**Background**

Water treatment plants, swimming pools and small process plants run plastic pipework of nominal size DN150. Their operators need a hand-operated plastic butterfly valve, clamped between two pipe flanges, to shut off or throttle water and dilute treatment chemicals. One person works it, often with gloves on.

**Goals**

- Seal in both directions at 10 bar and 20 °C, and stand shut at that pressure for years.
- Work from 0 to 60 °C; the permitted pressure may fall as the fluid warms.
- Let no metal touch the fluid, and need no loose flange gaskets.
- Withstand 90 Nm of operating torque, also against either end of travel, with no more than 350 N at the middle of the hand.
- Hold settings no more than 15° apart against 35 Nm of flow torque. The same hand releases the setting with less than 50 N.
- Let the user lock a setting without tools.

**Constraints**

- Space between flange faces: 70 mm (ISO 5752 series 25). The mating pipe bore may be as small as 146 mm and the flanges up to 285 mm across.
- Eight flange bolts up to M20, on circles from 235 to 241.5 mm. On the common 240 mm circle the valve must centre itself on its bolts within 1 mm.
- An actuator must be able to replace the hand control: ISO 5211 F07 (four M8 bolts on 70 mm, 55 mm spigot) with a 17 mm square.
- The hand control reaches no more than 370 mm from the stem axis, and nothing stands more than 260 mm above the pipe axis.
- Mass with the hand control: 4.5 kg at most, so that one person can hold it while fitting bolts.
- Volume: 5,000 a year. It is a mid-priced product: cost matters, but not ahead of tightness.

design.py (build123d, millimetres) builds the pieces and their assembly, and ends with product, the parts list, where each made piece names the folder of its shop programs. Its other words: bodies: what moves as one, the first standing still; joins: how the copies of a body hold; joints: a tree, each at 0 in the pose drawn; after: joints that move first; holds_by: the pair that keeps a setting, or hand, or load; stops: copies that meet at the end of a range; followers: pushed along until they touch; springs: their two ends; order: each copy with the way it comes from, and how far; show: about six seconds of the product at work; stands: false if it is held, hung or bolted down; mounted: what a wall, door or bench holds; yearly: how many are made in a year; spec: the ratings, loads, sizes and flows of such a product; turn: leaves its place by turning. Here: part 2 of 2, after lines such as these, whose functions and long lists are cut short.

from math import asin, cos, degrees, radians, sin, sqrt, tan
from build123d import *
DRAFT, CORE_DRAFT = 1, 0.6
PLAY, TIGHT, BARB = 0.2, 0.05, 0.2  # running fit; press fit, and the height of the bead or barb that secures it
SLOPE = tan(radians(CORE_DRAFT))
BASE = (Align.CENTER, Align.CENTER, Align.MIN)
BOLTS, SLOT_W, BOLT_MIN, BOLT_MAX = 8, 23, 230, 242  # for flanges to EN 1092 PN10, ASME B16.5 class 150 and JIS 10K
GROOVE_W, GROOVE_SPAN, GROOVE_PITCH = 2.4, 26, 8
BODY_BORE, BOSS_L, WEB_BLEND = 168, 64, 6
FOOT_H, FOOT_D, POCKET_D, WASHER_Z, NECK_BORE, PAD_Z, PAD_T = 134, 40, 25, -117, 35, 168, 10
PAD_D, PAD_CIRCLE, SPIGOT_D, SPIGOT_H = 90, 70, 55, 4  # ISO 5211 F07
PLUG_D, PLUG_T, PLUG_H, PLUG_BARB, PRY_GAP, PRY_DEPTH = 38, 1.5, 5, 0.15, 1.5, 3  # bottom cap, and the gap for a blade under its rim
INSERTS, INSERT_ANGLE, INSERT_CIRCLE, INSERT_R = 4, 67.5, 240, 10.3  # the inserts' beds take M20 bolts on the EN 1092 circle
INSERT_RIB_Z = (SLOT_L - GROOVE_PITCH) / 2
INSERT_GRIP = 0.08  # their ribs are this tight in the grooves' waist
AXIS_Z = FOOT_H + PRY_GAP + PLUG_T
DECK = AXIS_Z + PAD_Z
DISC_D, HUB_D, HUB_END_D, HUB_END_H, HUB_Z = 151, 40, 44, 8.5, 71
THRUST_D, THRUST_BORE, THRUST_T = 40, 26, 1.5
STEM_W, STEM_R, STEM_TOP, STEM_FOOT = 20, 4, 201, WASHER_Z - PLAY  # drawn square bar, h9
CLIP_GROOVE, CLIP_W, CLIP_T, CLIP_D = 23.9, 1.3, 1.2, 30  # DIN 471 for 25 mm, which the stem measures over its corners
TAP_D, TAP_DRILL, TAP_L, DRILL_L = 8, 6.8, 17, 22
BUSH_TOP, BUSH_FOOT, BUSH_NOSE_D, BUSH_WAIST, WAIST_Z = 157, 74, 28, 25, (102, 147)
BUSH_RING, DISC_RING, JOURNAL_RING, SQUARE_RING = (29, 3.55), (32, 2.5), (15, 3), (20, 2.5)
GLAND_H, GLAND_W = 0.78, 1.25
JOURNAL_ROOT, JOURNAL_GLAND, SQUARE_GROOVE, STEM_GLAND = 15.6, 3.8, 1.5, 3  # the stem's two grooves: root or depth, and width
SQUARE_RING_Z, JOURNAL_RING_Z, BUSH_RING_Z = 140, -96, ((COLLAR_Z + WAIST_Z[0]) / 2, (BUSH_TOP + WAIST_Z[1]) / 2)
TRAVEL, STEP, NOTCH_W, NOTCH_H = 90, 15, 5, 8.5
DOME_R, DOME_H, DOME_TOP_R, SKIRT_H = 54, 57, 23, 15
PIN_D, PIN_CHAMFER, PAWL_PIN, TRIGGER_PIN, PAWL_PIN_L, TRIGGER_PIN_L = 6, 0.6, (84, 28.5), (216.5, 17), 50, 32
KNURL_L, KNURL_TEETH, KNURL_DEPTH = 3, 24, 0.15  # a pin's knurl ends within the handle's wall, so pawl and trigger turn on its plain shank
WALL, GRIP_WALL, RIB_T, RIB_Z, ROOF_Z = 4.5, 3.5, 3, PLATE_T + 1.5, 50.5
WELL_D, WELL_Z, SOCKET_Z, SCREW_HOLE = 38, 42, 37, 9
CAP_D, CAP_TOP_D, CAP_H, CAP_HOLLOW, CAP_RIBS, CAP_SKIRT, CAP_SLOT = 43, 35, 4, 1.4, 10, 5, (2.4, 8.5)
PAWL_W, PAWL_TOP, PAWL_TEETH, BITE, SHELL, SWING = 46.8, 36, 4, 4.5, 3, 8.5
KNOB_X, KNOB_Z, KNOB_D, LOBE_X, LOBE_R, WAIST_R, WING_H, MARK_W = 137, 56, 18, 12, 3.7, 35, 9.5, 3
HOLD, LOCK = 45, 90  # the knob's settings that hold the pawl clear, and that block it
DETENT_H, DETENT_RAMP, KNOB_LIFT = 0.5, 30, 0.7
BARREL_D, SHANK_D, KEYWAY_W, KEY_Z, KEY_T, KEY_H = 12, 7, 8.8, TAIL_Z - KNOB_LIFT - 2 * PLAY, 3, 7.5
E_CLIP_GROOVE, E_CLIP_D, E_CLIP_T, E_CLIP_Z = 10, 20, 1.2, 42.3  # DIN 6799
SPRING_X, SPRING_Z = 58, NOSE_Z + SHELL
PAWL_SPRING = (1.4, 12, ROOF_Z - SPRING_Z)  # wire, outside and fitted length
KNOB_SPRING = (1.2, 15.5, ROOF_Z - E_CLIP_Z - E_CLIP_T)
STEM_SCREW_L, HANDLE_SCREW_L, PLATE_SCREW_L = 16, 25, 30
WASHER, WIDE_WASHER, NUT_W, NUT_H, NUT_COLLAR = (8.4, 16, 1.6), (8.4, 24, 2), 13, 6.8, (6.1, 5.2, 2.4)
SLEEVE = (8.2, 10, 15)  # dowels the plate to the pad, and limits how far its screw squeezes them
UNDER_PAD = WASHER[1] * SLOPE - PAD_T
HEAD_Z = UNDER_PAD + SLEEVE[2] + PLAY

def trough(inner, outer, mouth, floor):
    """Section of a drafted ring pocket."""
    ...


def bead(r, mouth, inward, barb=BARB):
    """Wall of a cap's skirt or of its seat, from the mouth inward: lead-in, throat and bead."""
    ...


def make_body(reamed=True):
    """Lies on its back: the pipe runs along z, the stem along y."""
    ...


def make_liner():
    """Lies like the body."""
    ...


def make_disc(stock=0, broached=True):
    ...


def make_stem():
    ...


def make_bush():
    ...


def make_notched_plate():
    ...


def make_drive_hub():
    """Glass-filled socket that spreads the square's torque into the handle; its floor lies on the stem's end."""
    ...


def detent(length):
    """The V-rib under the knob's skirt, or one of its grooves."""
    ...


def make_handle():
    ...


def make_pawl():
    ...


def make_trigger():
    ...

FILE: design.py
def make_lock_knob():
    barrel, shank, root, clip = BARREL_D / 2, SHANK_D / 2, E_CLIP_GROOVE / 2, E_CLIP_Z
    with BuildPart() as knob:
        with BuildSketch(Plane.XY.offset(KNOB_Z + 0.5)):  # waisted wing
            reach = sqrt((WAIST_R + LOBE_R) ** 2 - LOBE_X ** 2)
            Polygon((-LOBE_X, 0), (0, -reach), (LOBE_X, 0), (0, reach))
            with GridLocations(0, 2 * reach, 1, 2):
                Circle(WAIST_R, mode=Mode.SUBTRACT)
            with GridLocations(2 * LOBE_X, 0, 2, 1):
                Circle(LOBE_R)
        extrude(amount=WING_H)
        fillet(knob.edges().group_by(Axis.Z)[-1], 1.6)
        fillet(knob.edges().group_by(Axis.Z)[0], 1)
        with BuildSketch(Plane.XZ):  # skirt
            Polygon((0, KEY_Z), (shank, KEY_Z), (shank, clip - 2.5), (barrel, clip - 1.5), (barrel, clip - 0.04), (root, clip),
                    (root, clip + E_CLIP_T + 0.05), (barrel, clip + E_CLIP_T + PLAY), (barrel, KNOB_Z),
                    (KNOB_D / 2, KNOB_Z + 0.15), (KNOB_D / 2, KNOB_Z + 0.8), (0, KNOB_Z + WALL))
        revolve()
        add(detent(KNOB_D - 2))
        with BuildSketch(Plane.XY.offset(KEY_Z)):  # cross foot
            Circle(barrel)
            Rectangle(BARREL_D, SHANK_D + PLAY, mode=Mode.INTERSECT)
        extrude(amount=-KEY_H)
        with BuildSketch(Plane.XY.offset(KEY_Z - KEY_T)):  # two ledges hook over the lowered pawl, whose slot then stops the knob short of its lock
            with PolarLocations(0, 2):
                Rectangle(BARREL_D, BARREL_D, align=Align.MIN)
            Circle(shank, mode=Mode.SUBTRACT)
        extrude(amount=-KEY_H, mode=Mode.SUBTRACT)
        for side in (Plane.XZ, Plane.XZ.reverse()):  # the barrel is cored
            with BuildSketch(side.shift_origin((0, 0, (KNOB_Z + clip + 2) / 2)).offset(-BARREL_D / 2)):
                RectangleRounded(SHANK_D, KNOB_Z - clip - 3, 1)
            extrude(amount=(BARREL_D - SHELL) / 2, taper=DRAFT, mode=Mode.SUBTRACT)
    return knob.part

def make_hub_cap():
    seat, bore, rim, top = (WELL_D + TIGHT) / 2, WELL_D / 2 - 1.5, CAP_D / 2, CAP_TOP_D / 2
    with BuildPart() as cap:
        with BuildSketch(Plane.XZ):
            Polygon((bore + 1, 0), (rim + 1, 0), (rim + 1, 1), (top + 0.8, CAP_H), (top - 1, CAP_H))
        rib = extrude(amount=0.8, both=True, mode=Mode.PRIVATE)
        with BuildSketch(Plane.XZ):
            Polygon((0, CAP_HOLLOW), (bore - PLAY, CAP_HOLLOW), (bore, -CAP_SKIRT), (seat - 0.4, -CAP_SKIRT), *bead(seat, 0, -1)[::-1],
                    (rim, 0), (rim, 1), (top, CAP_H), (top - 3, CAP_H), (top - 3.5, CAP_H - 0.6), (0, CAP_H - 0.6))
        revolve()
        with PolarLocations(0, CAP_RIBS):
            add(rib)
        with PolarLocations(top - 2, 1, -180 / CAP_RIBS):  # slot to prise it off
            Box(*CAP_SLOT, CAP_H, align=BASE, mode=Mode.SUBTRACT)
    return cap.part


def make_bottom_cap():
    seat, rim, mouth = (POCKET_D + TIGHT) / 2, PLUG_D / 2, PLUG_T + PRY_GAP
    with BuildPart() as cap:
        with BuildSketch(Plane.XZ):  # a shoulder holds the rim off the foot
            Polygon((0, 0), (rim - PLAY, 0), (rim, PLUG_T), (rim - PRY_DEPTH, PLUG_T), (rim - PRY_DEPTH - PLAY, mouth),
                    *bead(seat, mouth, 1, PLUG_BARB), (seat - 0.4, mouth + PLUG_H), (seat - PLUG_T + PLAY, mouth + PLUG_H), (seat - PLUG_T, PLUG_T), (0, PLUG_T))
        revolve()
    return cap.part


def make_centring_insert():
    """Its origin is the middle of the slot's inner end; z points away from the pipe."""
    with BuildPart() as insert:
        with BuildSketch(Plane.YZ):
            Circle(SLOT_W / 2)
            split(bisect_by=Plane.XZ.offset(-INSERT_RIB_Z))
            with Locations((0, INSERT_RIB_Z)):
                SlotOverall(GROOVE_SPAN + INSERT_GRIP, GROOVE_W + INSERT_GRIP)
            with Locations((0, (INSERT_CIRCLE - BOLT_MIN) / 2)):
                Circle(INSERT_R, mode=Mode.SUBTRACT)
        extrude(amount=BOSS_L, both=True)
        with BuildSketch(Plane.XZ):
            Polygon(*trough(0, BOSS_L / 2, 1, -SLOT_W))
            mirror(about=Plane.YZ)
        extrude(amount=SLOT_W, both=True, mode=Mode.INTERSECT)
        with Locations((0, 0, INSERT_RIB_Z)), GridLocations(2 * BARB / SLOPE, GROOVE_SPAN + TIGHT + 2 * (BARB - 1), 2, 2):
            Sphere(1)  # barbs that spring through the waist of the grooves
    return insert.part


def make_ring(bore, outside, length):
    """Washer, clip, coil spring or anti-friction ring."""
    with BuildPart() as ring:
        Cylinder(outside / 2, length, align=BASE)
        Hole(bore / 2)
    return ring.part


def make_anti_friction_ring():
    return make_ring(THRUST_BORE, THRUST_D, THRUST_T)


def make_spring(wire, outside, length):  # the room that the coils take
    return make_ring(outside - 2 * wire, outside, length)


def make_clip(bore, outside, thickness, gap):  # a plain C without its lugs or prongs
    with BuildPart() as clip:
        add(make_ring(bore, outside, thickness))
        Box(outside, gap, thickness, align=(Align.MIN, Align.CENTER, Align.MIN), mode=Mode.SUBTRACT)
    return clip.part


def make_o_ring(bore, cord):
    return Torus((bore + cord) / 2, cord / 2)


def make_square_o_ring():
    """The O-ring as it lies round the stem's square."""
    cord = SQUARE_RING[1]
    inset = SQUARE_GROOVE - cord / 2
    with BuildPart() as ring:
        with BuildSketch(mode=Mode.PRIVATE) as path:
            RectangleRounded(STEM_W - 2 * inset, STEM_W - 2 * inset, STEM_R - inset)
        with BuildSketch(Plane(path.wire() @ 0, z_dir=path.wire() % 0)):
            Circle(cord / 2)
        sweep(path=path.wire())
    return ring.part


def make_screw(length):
    """ISO 4762, M8."""
    with BuildPart() as screw:
        Cylinder(NUT_W / 2, TAP_D, align=BASE)
        Cylinder(TAP_D / 2, length, align=(Align.CENTER, Align.CENTER, Align.MAX))
        rims = screw.edges().filter_by(GeomType.CIRCLE).sort_by(Axis.Z)
        chamfer([rims[0], rims[-1]], 0.6)
        with BuildSketch(Plane.XY.offset(TAP_D)):
            RegularPolygon(3, 6, major_radius=False)
        extrude(amount=-4.4, mode=Mode.SUBTRACT)
    return screw.part


def make_nut():
    """ISO 7040, M8, with its nylon collar."""
    with BuildPart() as nut:
        with BuildSketch():
            RegularPolygon(NUT_W / 2, 6, major_radius=False)
        extrude(amount=NUT_H)
        with Locations((0, 0, NUT_H)):
            Cone(*NUT_COLLAR, align=BASE)
        Hole(TAP_D / 2)
    return nut.part


def make_pin(length):
    """Plain pin with a straight knurl on the end that goes in last; the knurl's raised crests are drawn at the shank's size."""
    with BuildPart() as pin:
        Cylinder(PIN_D / 2, length, align=BASE)
        chamfer(pin.edges().filter_by(GeomType.CIRCLE), PIN_CHAMFER)
        with BuildSketch(Plane.XY.offset(length)), PolarLocations(PIN_D / 2, KNURL_TEETH):
            RegularPolygon(KNURL_DEPTH, 4)
        extrude(amount=-KNURL_L, mode=Mode.SUBTRACT)
    return pin.part


if __name__ == "__main__":
    centre, pad, flip = Pos(0, 0, AXIS_Z), Pos(0, 0, DECK), Rot(180, 0, 0)
    upright = centre * Plane.YZ.location
    bolts = [pad * place for place in PolarLocations(PAD_CIRCLE / 2, 2, 45)]
    seats = [bolt * Pos(0, 0, UNDER_PAD) * flip for bolt in bolts]
    hub_ends = [centre * end * Pos(0, 0, HUB_Z - THRUST_T) for end in (Rot(), flip)]
    slots = [centre * Rot(INSERT_ANGLE - 90 + k * 360 / INSERTS, 0, 0) * Pos(0, 0, BOLT_MIN / 2) for k in range(INSERTS)]
    knob = pad * Pos(KNOB_X, 0, 0)
    assembly = Compound(children=[
        upright * make_body(),  # Body-1
        upright * make_liner(),  # Liner-1
        slots[0] * make_centring_insert(),  # Centring insert-1
        *[slot * make_centring_insert() for slot in slots[1:]],  # Centring insert
        centre * make_disc(),  # Disc-1
        *[end * make_anti_friction_ring() for end in hub_ends],  # Anti-friction ring
        *[end * Pos(0, 0, -GLAND_H * DISC_RING[1] / 2) * make_o_ring(*DISC_RING) for end in hub_ends],  # Disc O-ring
        centre * make_stem(),  # Stem-1
        centre * Pos(0, 0, SQUARE_RING_Z) * make_square_o_ring(),  # Upper stem O-ring-1
        centre * Pos(0, 0, JOURNAL_RING_Z) * make_o_ring(*JOURNAL_RING),  # Lower stem O-ring-1
        centre * Rot(0, 0, 45) * make_bush(),  # Bush-1
        *[centre * Pos(0, 0, z - 3 * PLAY) * make_o_ring(*BUSH_RING) for z in BUSH_RING_Z],  # Bush O-ring
        centre * Pos(0, 0, BUSH_TOP) * make_clip(CLIP_GROOVE, CLIP_D, CLIP_T, 4),  # Circlip-1
        centre * Pos(0, 0, STEM_FOOT) * flip * make_ring(*WIDE_WASHER),  # Wide washer-1
        centre * Pos(0, 0, STEM_FOOT - WIDE_WASHER[2]) * flip * make_screw(STEM_SCREW_L),  # Stem screw-1
        Pos() * make_bottom_cap(),  # Bottom cap-1
        pad * make_notched_plate(),  # Notched plate-1
        *[bolt * Pos(0, 0, UNDER_PAD) * make_ring(*SLEEVE) for bolt in bolts],  # Sleeve
        *[bolt * Pos(0, 0, HEAD_Z) * make_screw(PLATE_SCREW_L) for bolt in bolts],  # Plate screw
        *[seat * make_ring(*WASHER) for seat in seats],  # Washer
        *[seat * Pos(0, 0, WASHER[2]) * make_nut() for seat in seats],  # Nut
        pad * make_drive_hub(),  # Drive hub-1
        pad * make_handle(),  # Handle-1
        pad * Pos(0, 0, WELL_Z) * make_ring(*WIDE_WASHER),  # Wide washer-2
        pad * Pos(0, 0, WELL_Z + WIDE_WASHER[2]) * make_screw(HANDLE_SCREW_L),  # Handle screw-1
        pad * Pos(0, 0, DOME_H) * make_hub_cap(),  # Hub cap-1
        pad * make_trigger(),  # Trigger-1
        pad * make_pawl(),  # Pawl-1
        pad * Pos(SPRING_X, 0, SPRING_Z) * make_spring(*PAWL_SPRING),  # Pawl spring-1
        pad * Pos(PAWL_PIN[0], PAWL_PIN_L / 2, PAWL_PIN[1]) * Rot(90, 0, 0) * make_pin(PAWL_PIN_L),  # Pawl pin-1
        pad * Pos(TRIGGER_PIN[0], TRIGGER_PIN_L / 2, TRIGGER_PIN[1]) * Rot(90, 0, 0) * make_pin(TRIGGER_PIN_L),  # Trigger pin-1
        knob * make_lock_knob(),  # Lock knob-1
        knob * Pos(0, 0, E_CLIP_Z + E_CLIP_T) * make_spring(*KNOB_SPRING),  # Knob spring-1
        knob * Pos(0, 0, E_CLIP_Z) * make_clip(E_CLIP_GROOVE, E_CLIP_D, E_CLIP_T, 8.6),  # E-clip-1
    ])

X, Y, FRONT, UP, DOWN = [1, 0, 0], [0, 1, 0], [0, -1, 0], [0, 0, 1], [0, 0, -1]
EPDM = {"material": "rubber EPDM", "finish": "black rubber"}
STAINLESS = {"material": "stainless steel 316", "finish": "stainless steel"}
BLACKENED = {"material": "stainless steel 304", "finish": "blackened steel"}
INSERT_SET = [f"Centring insert-{k + 1}" for k in range(INSERTS)]
product = {
    "name": "Thermoplastic wafer butterfly valve DN150",
    "yearly": 5000,
    "pieces": {
        "Body": {"folder": "body", "material": "PP-GF30", "finish": "#d9d9d9 plastic"},
        "Liner": {"folder": "liner", **EPDM},
        "Centring insert": {"folder": "centring_insert", "material": "ABS", "finish": "black plastic"},
        "Disc": {"folder": "disc", "material": "PVC", "finish": "#5c5c5e plastic"},  # lead-free PVC-U
        "Anti-friction ring": {"folder": "anti_friction_ring", "material": "PTFE", "finish": "white plastic"},
        "Stem": {"folder": "stem", "material": "stainless steel 420", "finish": "stainless steel"},  # it stays dry; hardened for the shut disc's 18 kN
        "Bush": {"folder": "bush", "material": "PA6", "finish": "#e6e4d0 plastic"},
        "Bottom cap": {"folder": "bottom_cap", "material": "HDPE", "finish": "#d9d9d9 plastic"},
        "Notched plate": {"folder": "notched_plate", "material": "PA6-GF30", "finish": "black plastic"},
        "Drive hub": {"folder": "drive_hub", "material": "PA6-GF30", "finish": "black plastic"},
        "Handle": {"folder": "handle", "material": "PVC", "finish": "black plastic"},  # high-impact PVC
        "Hub cap": {"folder": "hub_cap", "material": "HDPE", "finish": "#ccd6de plastic"},
        "Trigger": {"folder": "trigger", "material": "PA6-GF30", "finish": "#e2e2e2 plastic"},
        "Pawl": {"folder": "pawl", "material": "PA6-GF30", "finish": "#e2e2e2 plastic"},
        "Lock knob": {"folder": "lock_knob", "material": "PVC", "finish": "#d3201c plastic"},
        "Pawl spring": {"folder": "pawl_spring", "material": "stainless steel 304", "finish": "stainless steel"},
        "Knob spring": {"folder": "knob_spring", "material": "stainless steel 304", "finish": "stainless steel"},
        "Pawl pin": {"bought": f"knurled-end pin {PIN_D} h9 x {PAWL_PIN_L}, knurl {KNURL_L} long", **BLACKENED},
        "Trigger pin": {"bought": f"knurled-end pin {PIN_D} h9 x {TRIGGER_PIN_L}, knurl {KNURL_L} long", **BLACKENED},
        "Disc O-ring": {"bought": "ORING %gx%g" % DISC_RING, **EPDM},
        "Bush O-ring": {"bought": "ORING %gx%g" % BUSH_RING, **EPDM},
        "Lower stem O-ring": {"bought": "ORING %gx%g" % JOURNAL_RING, **EPDM},
        "Upper stem O-ring": {"bought": "EPDM O-ring %g x %g, laid round a square" % SQUARE_RING, **EPDM},
        "Circlip": {"bought": "circlip DIN 471 25 x 1.2", **STAINLESS},
        "Wide washer": {"bought": "washer ISO 7093 M8", **STAINLESS},
        "Stem screw": {"bought": f"ISO4762 M8x{STEM_SCREW_L}", **STAINLESS},  # with a locking patch to DIN 267-28
        "Handle screw": {"bought": f"ISO4762 M8x{HANDLE_SCREW_L}", **STAINLESS},  # with a locking patch to DIN 267-28
        "Plate screw": {"bought": f"ISO4762 M8x{PLATE_SCREW_L}", **STAINLESS},
        "Sleeve": {"bought": "spacer sleeve %g x %g x %g" % SLEEVE, **STAINLESS},
        "Washer": {"bought": "ISO7089 M8", **STAINLESS},
        "Nut": {"bought": "ISO7040 M8", **STAINLESS},
        "E-clip": {"bought": "DIN6799 10", **STAINLESS},
    },
    "bodies": {
        "housing": ["Body-1"],
        "lever": ["Stem-1", "Disc-1", "Anti-friction ring-1", "Anti-friction ring-2", "Disc O-ring-1", "Disc O-ring-2", "Upper stem O-ring-1",
                  "Lower stem O-ring-1", "Bush-1", "Bush O-ring-1", "Bush O-ring-2", "Circlip-1", "Wide washer-1", "Stem screw-1", "Handle-1",
                  "Drive hub-1", "Wide washer-2", "Handle screw-1", "Hub cap-1", "Pawl spring-1", "Pawl pin-1", "Trigger pin-1"],
        "trigger": ["Trigger-1"],
        "pawl": ["Pawl-1"],
        "knob": ["Lock knob-1", "Knob spring-1", "E-clip-1"],
    },
    "joins": [
        *[[insert, "Body-1", "press"] for insert in INSERT_SET],  # their barbs also spring through the grooves' waist
        ["Bottom cap-1", "Body-1", "snap"], ["Hub cap-1", "Handle-1", "snap"],  # beads in grooves
        ["Drive hub-1", "Handle-1", "press"],  # by its splines
        ["Pawl pin-1", "Handle-1", "press"], ["Trigger pin-1", "Handle-1", "press"],  # by their knurls
        ["Circlip-1", "Stem-1", "snap"], ["E-clip-1", "Lock knob-1", "snap"],
    ],
    "joints": [
        {"name": "valve", "type": "hinge", "on": "housing", "moves": "lever", "at": [0, 0, DECK], "axis": UP, "range": [-TRAVEL, 0],
         "after": {"trigger": SWING}, "holds_by": ["Pawl-1", "Notched plate-1"]},
        {"name": "trigger", "type": "hinge", "on": "lever", "moves": "trigger", "at": [TRIGGER_PIN[0], 0, DECK + TRIGGER_PIN[1]], "axis": FRONT, "range": [0, SWING],
         "holds_by": "hand"},  # the pawl's spring returns it
        {"name": "pawl", "type": "hinge", "on": "lever", "moves": "pawl", "at": [PAWL_PIN[0], 0, DECK + PAWL_PIN[1]], "axis": Y, "range": [0, SWING + 0.5]},
        {"name": "lock", "type": "turn-slide", "on": "lever", "moves": "knob", "at": [KNOB_X, 0, DECK + KNOB_Z], "axis": UP,
         "range": {"turn": [0, LOCK], "slide": [0, KNOB_LIFT]}, "after": {"lock.slide": DETENT_H},
         "holds_by": ["Lock knob-1", "Handle-1"]},  # it rides up against its spring from one groove to the next
    ],
    "stops": [{"joint": joint, "at": at, "between": pair} for joint, ends, pair in (
        ("valve", (-TRAVEL, 0), ["Handle-1", "Notched plate-1"]),
        ("trigger", (0, SWING), ["Trigger-1", "Handle-1"]),
        ("lock.turn", (0, LOCK), ["Lock knob-1", "Handle-1"]),
        ("lock.slide", (0,), ["Lock knob-1", "Handle-1"]),
        ("lock.slide", (KNOB_LIFT,), ["E-clip-1", "Handle-1"])) for at in ends],
    "followers": [{"joint": "pawl", "between": ["Pawl-1", "Trigger-1"], "toward": -1}],
    "springs": [{"copy": "Pawl spring-1", "from": ["pawl", [SPRING_X, 0, DECK + SPRING_Z]], "to": ["lever", [SPRING_X, 0, DECK + ROOF_Z]]},
                {"copy": "Knob spring-1", "from": ["knob", [KNOB_X, 0, DECK + E_CLIP_Z + E_CLIP_T]], "to": ["lever", [KNOB_X, 0, DECK + ROOF_Z]]}],
    "order": [
        {"put": ["Body-1"]},
        {"put": ["Liner-1"], "from": X, "travel": 80},  # it is folded to pass the bore
        {"group": "disc", "steps": [
            {"put": ["Disc-1"]},
            {"put": ["Disc O-ring-1"], "from": UP, "travel": 10},
            {"put": ["Anti-friction ring-1"], "from": UP, "travel": 10},
            {"put": ["Disc O-ring-2"], "from": DOWN, "travel": 10},
            {"put": ["Anti-friction ring-2"], "from": DOWN, "travel": 10}]},
        {"put": ["@disc"], "from": X, "travel": 120},
        {"group": "stem", "steps": [  # O-rings and circlip are spread to reach their grooves
            {"put": ["Stem-1"]},
            {"put": ["Upper stem O-ring-1"], "from": UP, "travel": 70},
            {"put": ["Circlip-1"], "from": UP, "travel": 50},
            {"put": ["Bush-1"], "from": DOWN, "travel": 280},
            {"put": ["Bush O-ring-2"], "from": UP, "travel": 60},
            {"put": ["Bush O-ring-1"], "from": DOWN, "travel": 220},
            {"put": ["Lower stem O-ring-1"], "from": DOWN, "travel": 30}]},
        {"put": ["@stem"], "from": UP, "travel": 290},
        {"put": ["Wide washer-1"], "from": DOWN, "travel": 25},
        {"put": ["Stem screw-1"], "from": DOWN, "travel": 40},
        {"put": ["Bottom cap-1"], "from": DOWN, "travel": 15},
        {"put": ["Notched plate-1"], "from": UP, "travel": 50},
        {"put": ["Sleeve-1", "Sleeve-2"], "from": UP, "travel": 45},
        {"put": ["Plate screw-1", "Plate screw-2"], "from": UP, "travel": 60},
        {"put": ["Washer-1"], "path": [[0, 0, -16], [40, 0, 0]]},
        {"put": ["Washer-2"], "path": [[0, 0, -16], [-40, 0, 0]]},
        {"put": ["Nut-1"], "path": [[0, 0, -14], [40, 0, 0]]},
        {"put": ["Nut-2"], "path": [[0, 0, -14], [-40, 0, 0]]},
        {"group": "handle", "steps": [
            {"put": ["Handle-1"]},
            {"put": ["Drive hub-1"], "from": DOWN, "travel": 45},
            {"put": ["Lock knob-1"], "from": UP, "travel": 45},
            {"put": ["Knob spring-1"], "from": DOWN, "travel": 55},
            {"put": ["E-clip-1"], "path": [[-20, 0, 0], [0, 0, -55]]},
            {"put": ["Trigger-1"], "from": DOWN, "travel": 40},
            {"put": ["Trigger pin-1"], "from": FRONT, "travel": 75},
            {"put": ["Pawl spring-1"], "from": DOWN, "travel": 55},
            {"put": ["Pawl-1"], "from": DOWN, "travel": 40},
            {"put": ["Pawl pin-1"], "from": FRONT, "travel": 85}]},
        {"put": ["@handle"], "from": UP, "travel": 45},
        {"put": ["Wide washer-2"], "from": UP, "travel": 35},
        {"put": ["Handle screw-1"], "from": UP, "travel": 50},
        {"put": ["Hub cap-1"], "from": UP, "travel": 20},
        {"put": INSERT_SET, "from": X, "travel": 80},
    ],
    "show": [{"move": move, "seconds": seconds} for move, seconds in (
        ({"trigger": SWING}, 0.4), ({"valve": -TRAVEL}, 1.7), ({"trigger": 0}, 0.4),
        *[step for angle in (LOCK, 0) for step in (({"lock.slide": DETENT_H}, 0.1), ({"lock.turn": angle}, 0.5), ({"lock.slide": 0}, 0.1))],
        ({"trigger": SWING}, 0.4), ({"valve": 0}, 1.7), ({"trigger": 0}, 0.4))],
    "stands": False,
    "mounted": ["Body-1"],  # clamped between two pipe flanges
    "spec": {
        "mates": [["Body-1", "PCD 240"], ["Body-1", "PCD 70"]],  # slots from 230 to 242 serve the flange's circle
        "loads": [{"joint": "valve", "newton_metres": 90}, {"in": "Body-1", "bar": 10}],
        "flows": [{"of": "water", "bar": 10, "in": [-30, 40, AXIS_Z], "out": [30, 40, AXIS_Z], "open": {"valve": 0}, "shut": {"valve": -TRAVEL}}],
    },
}
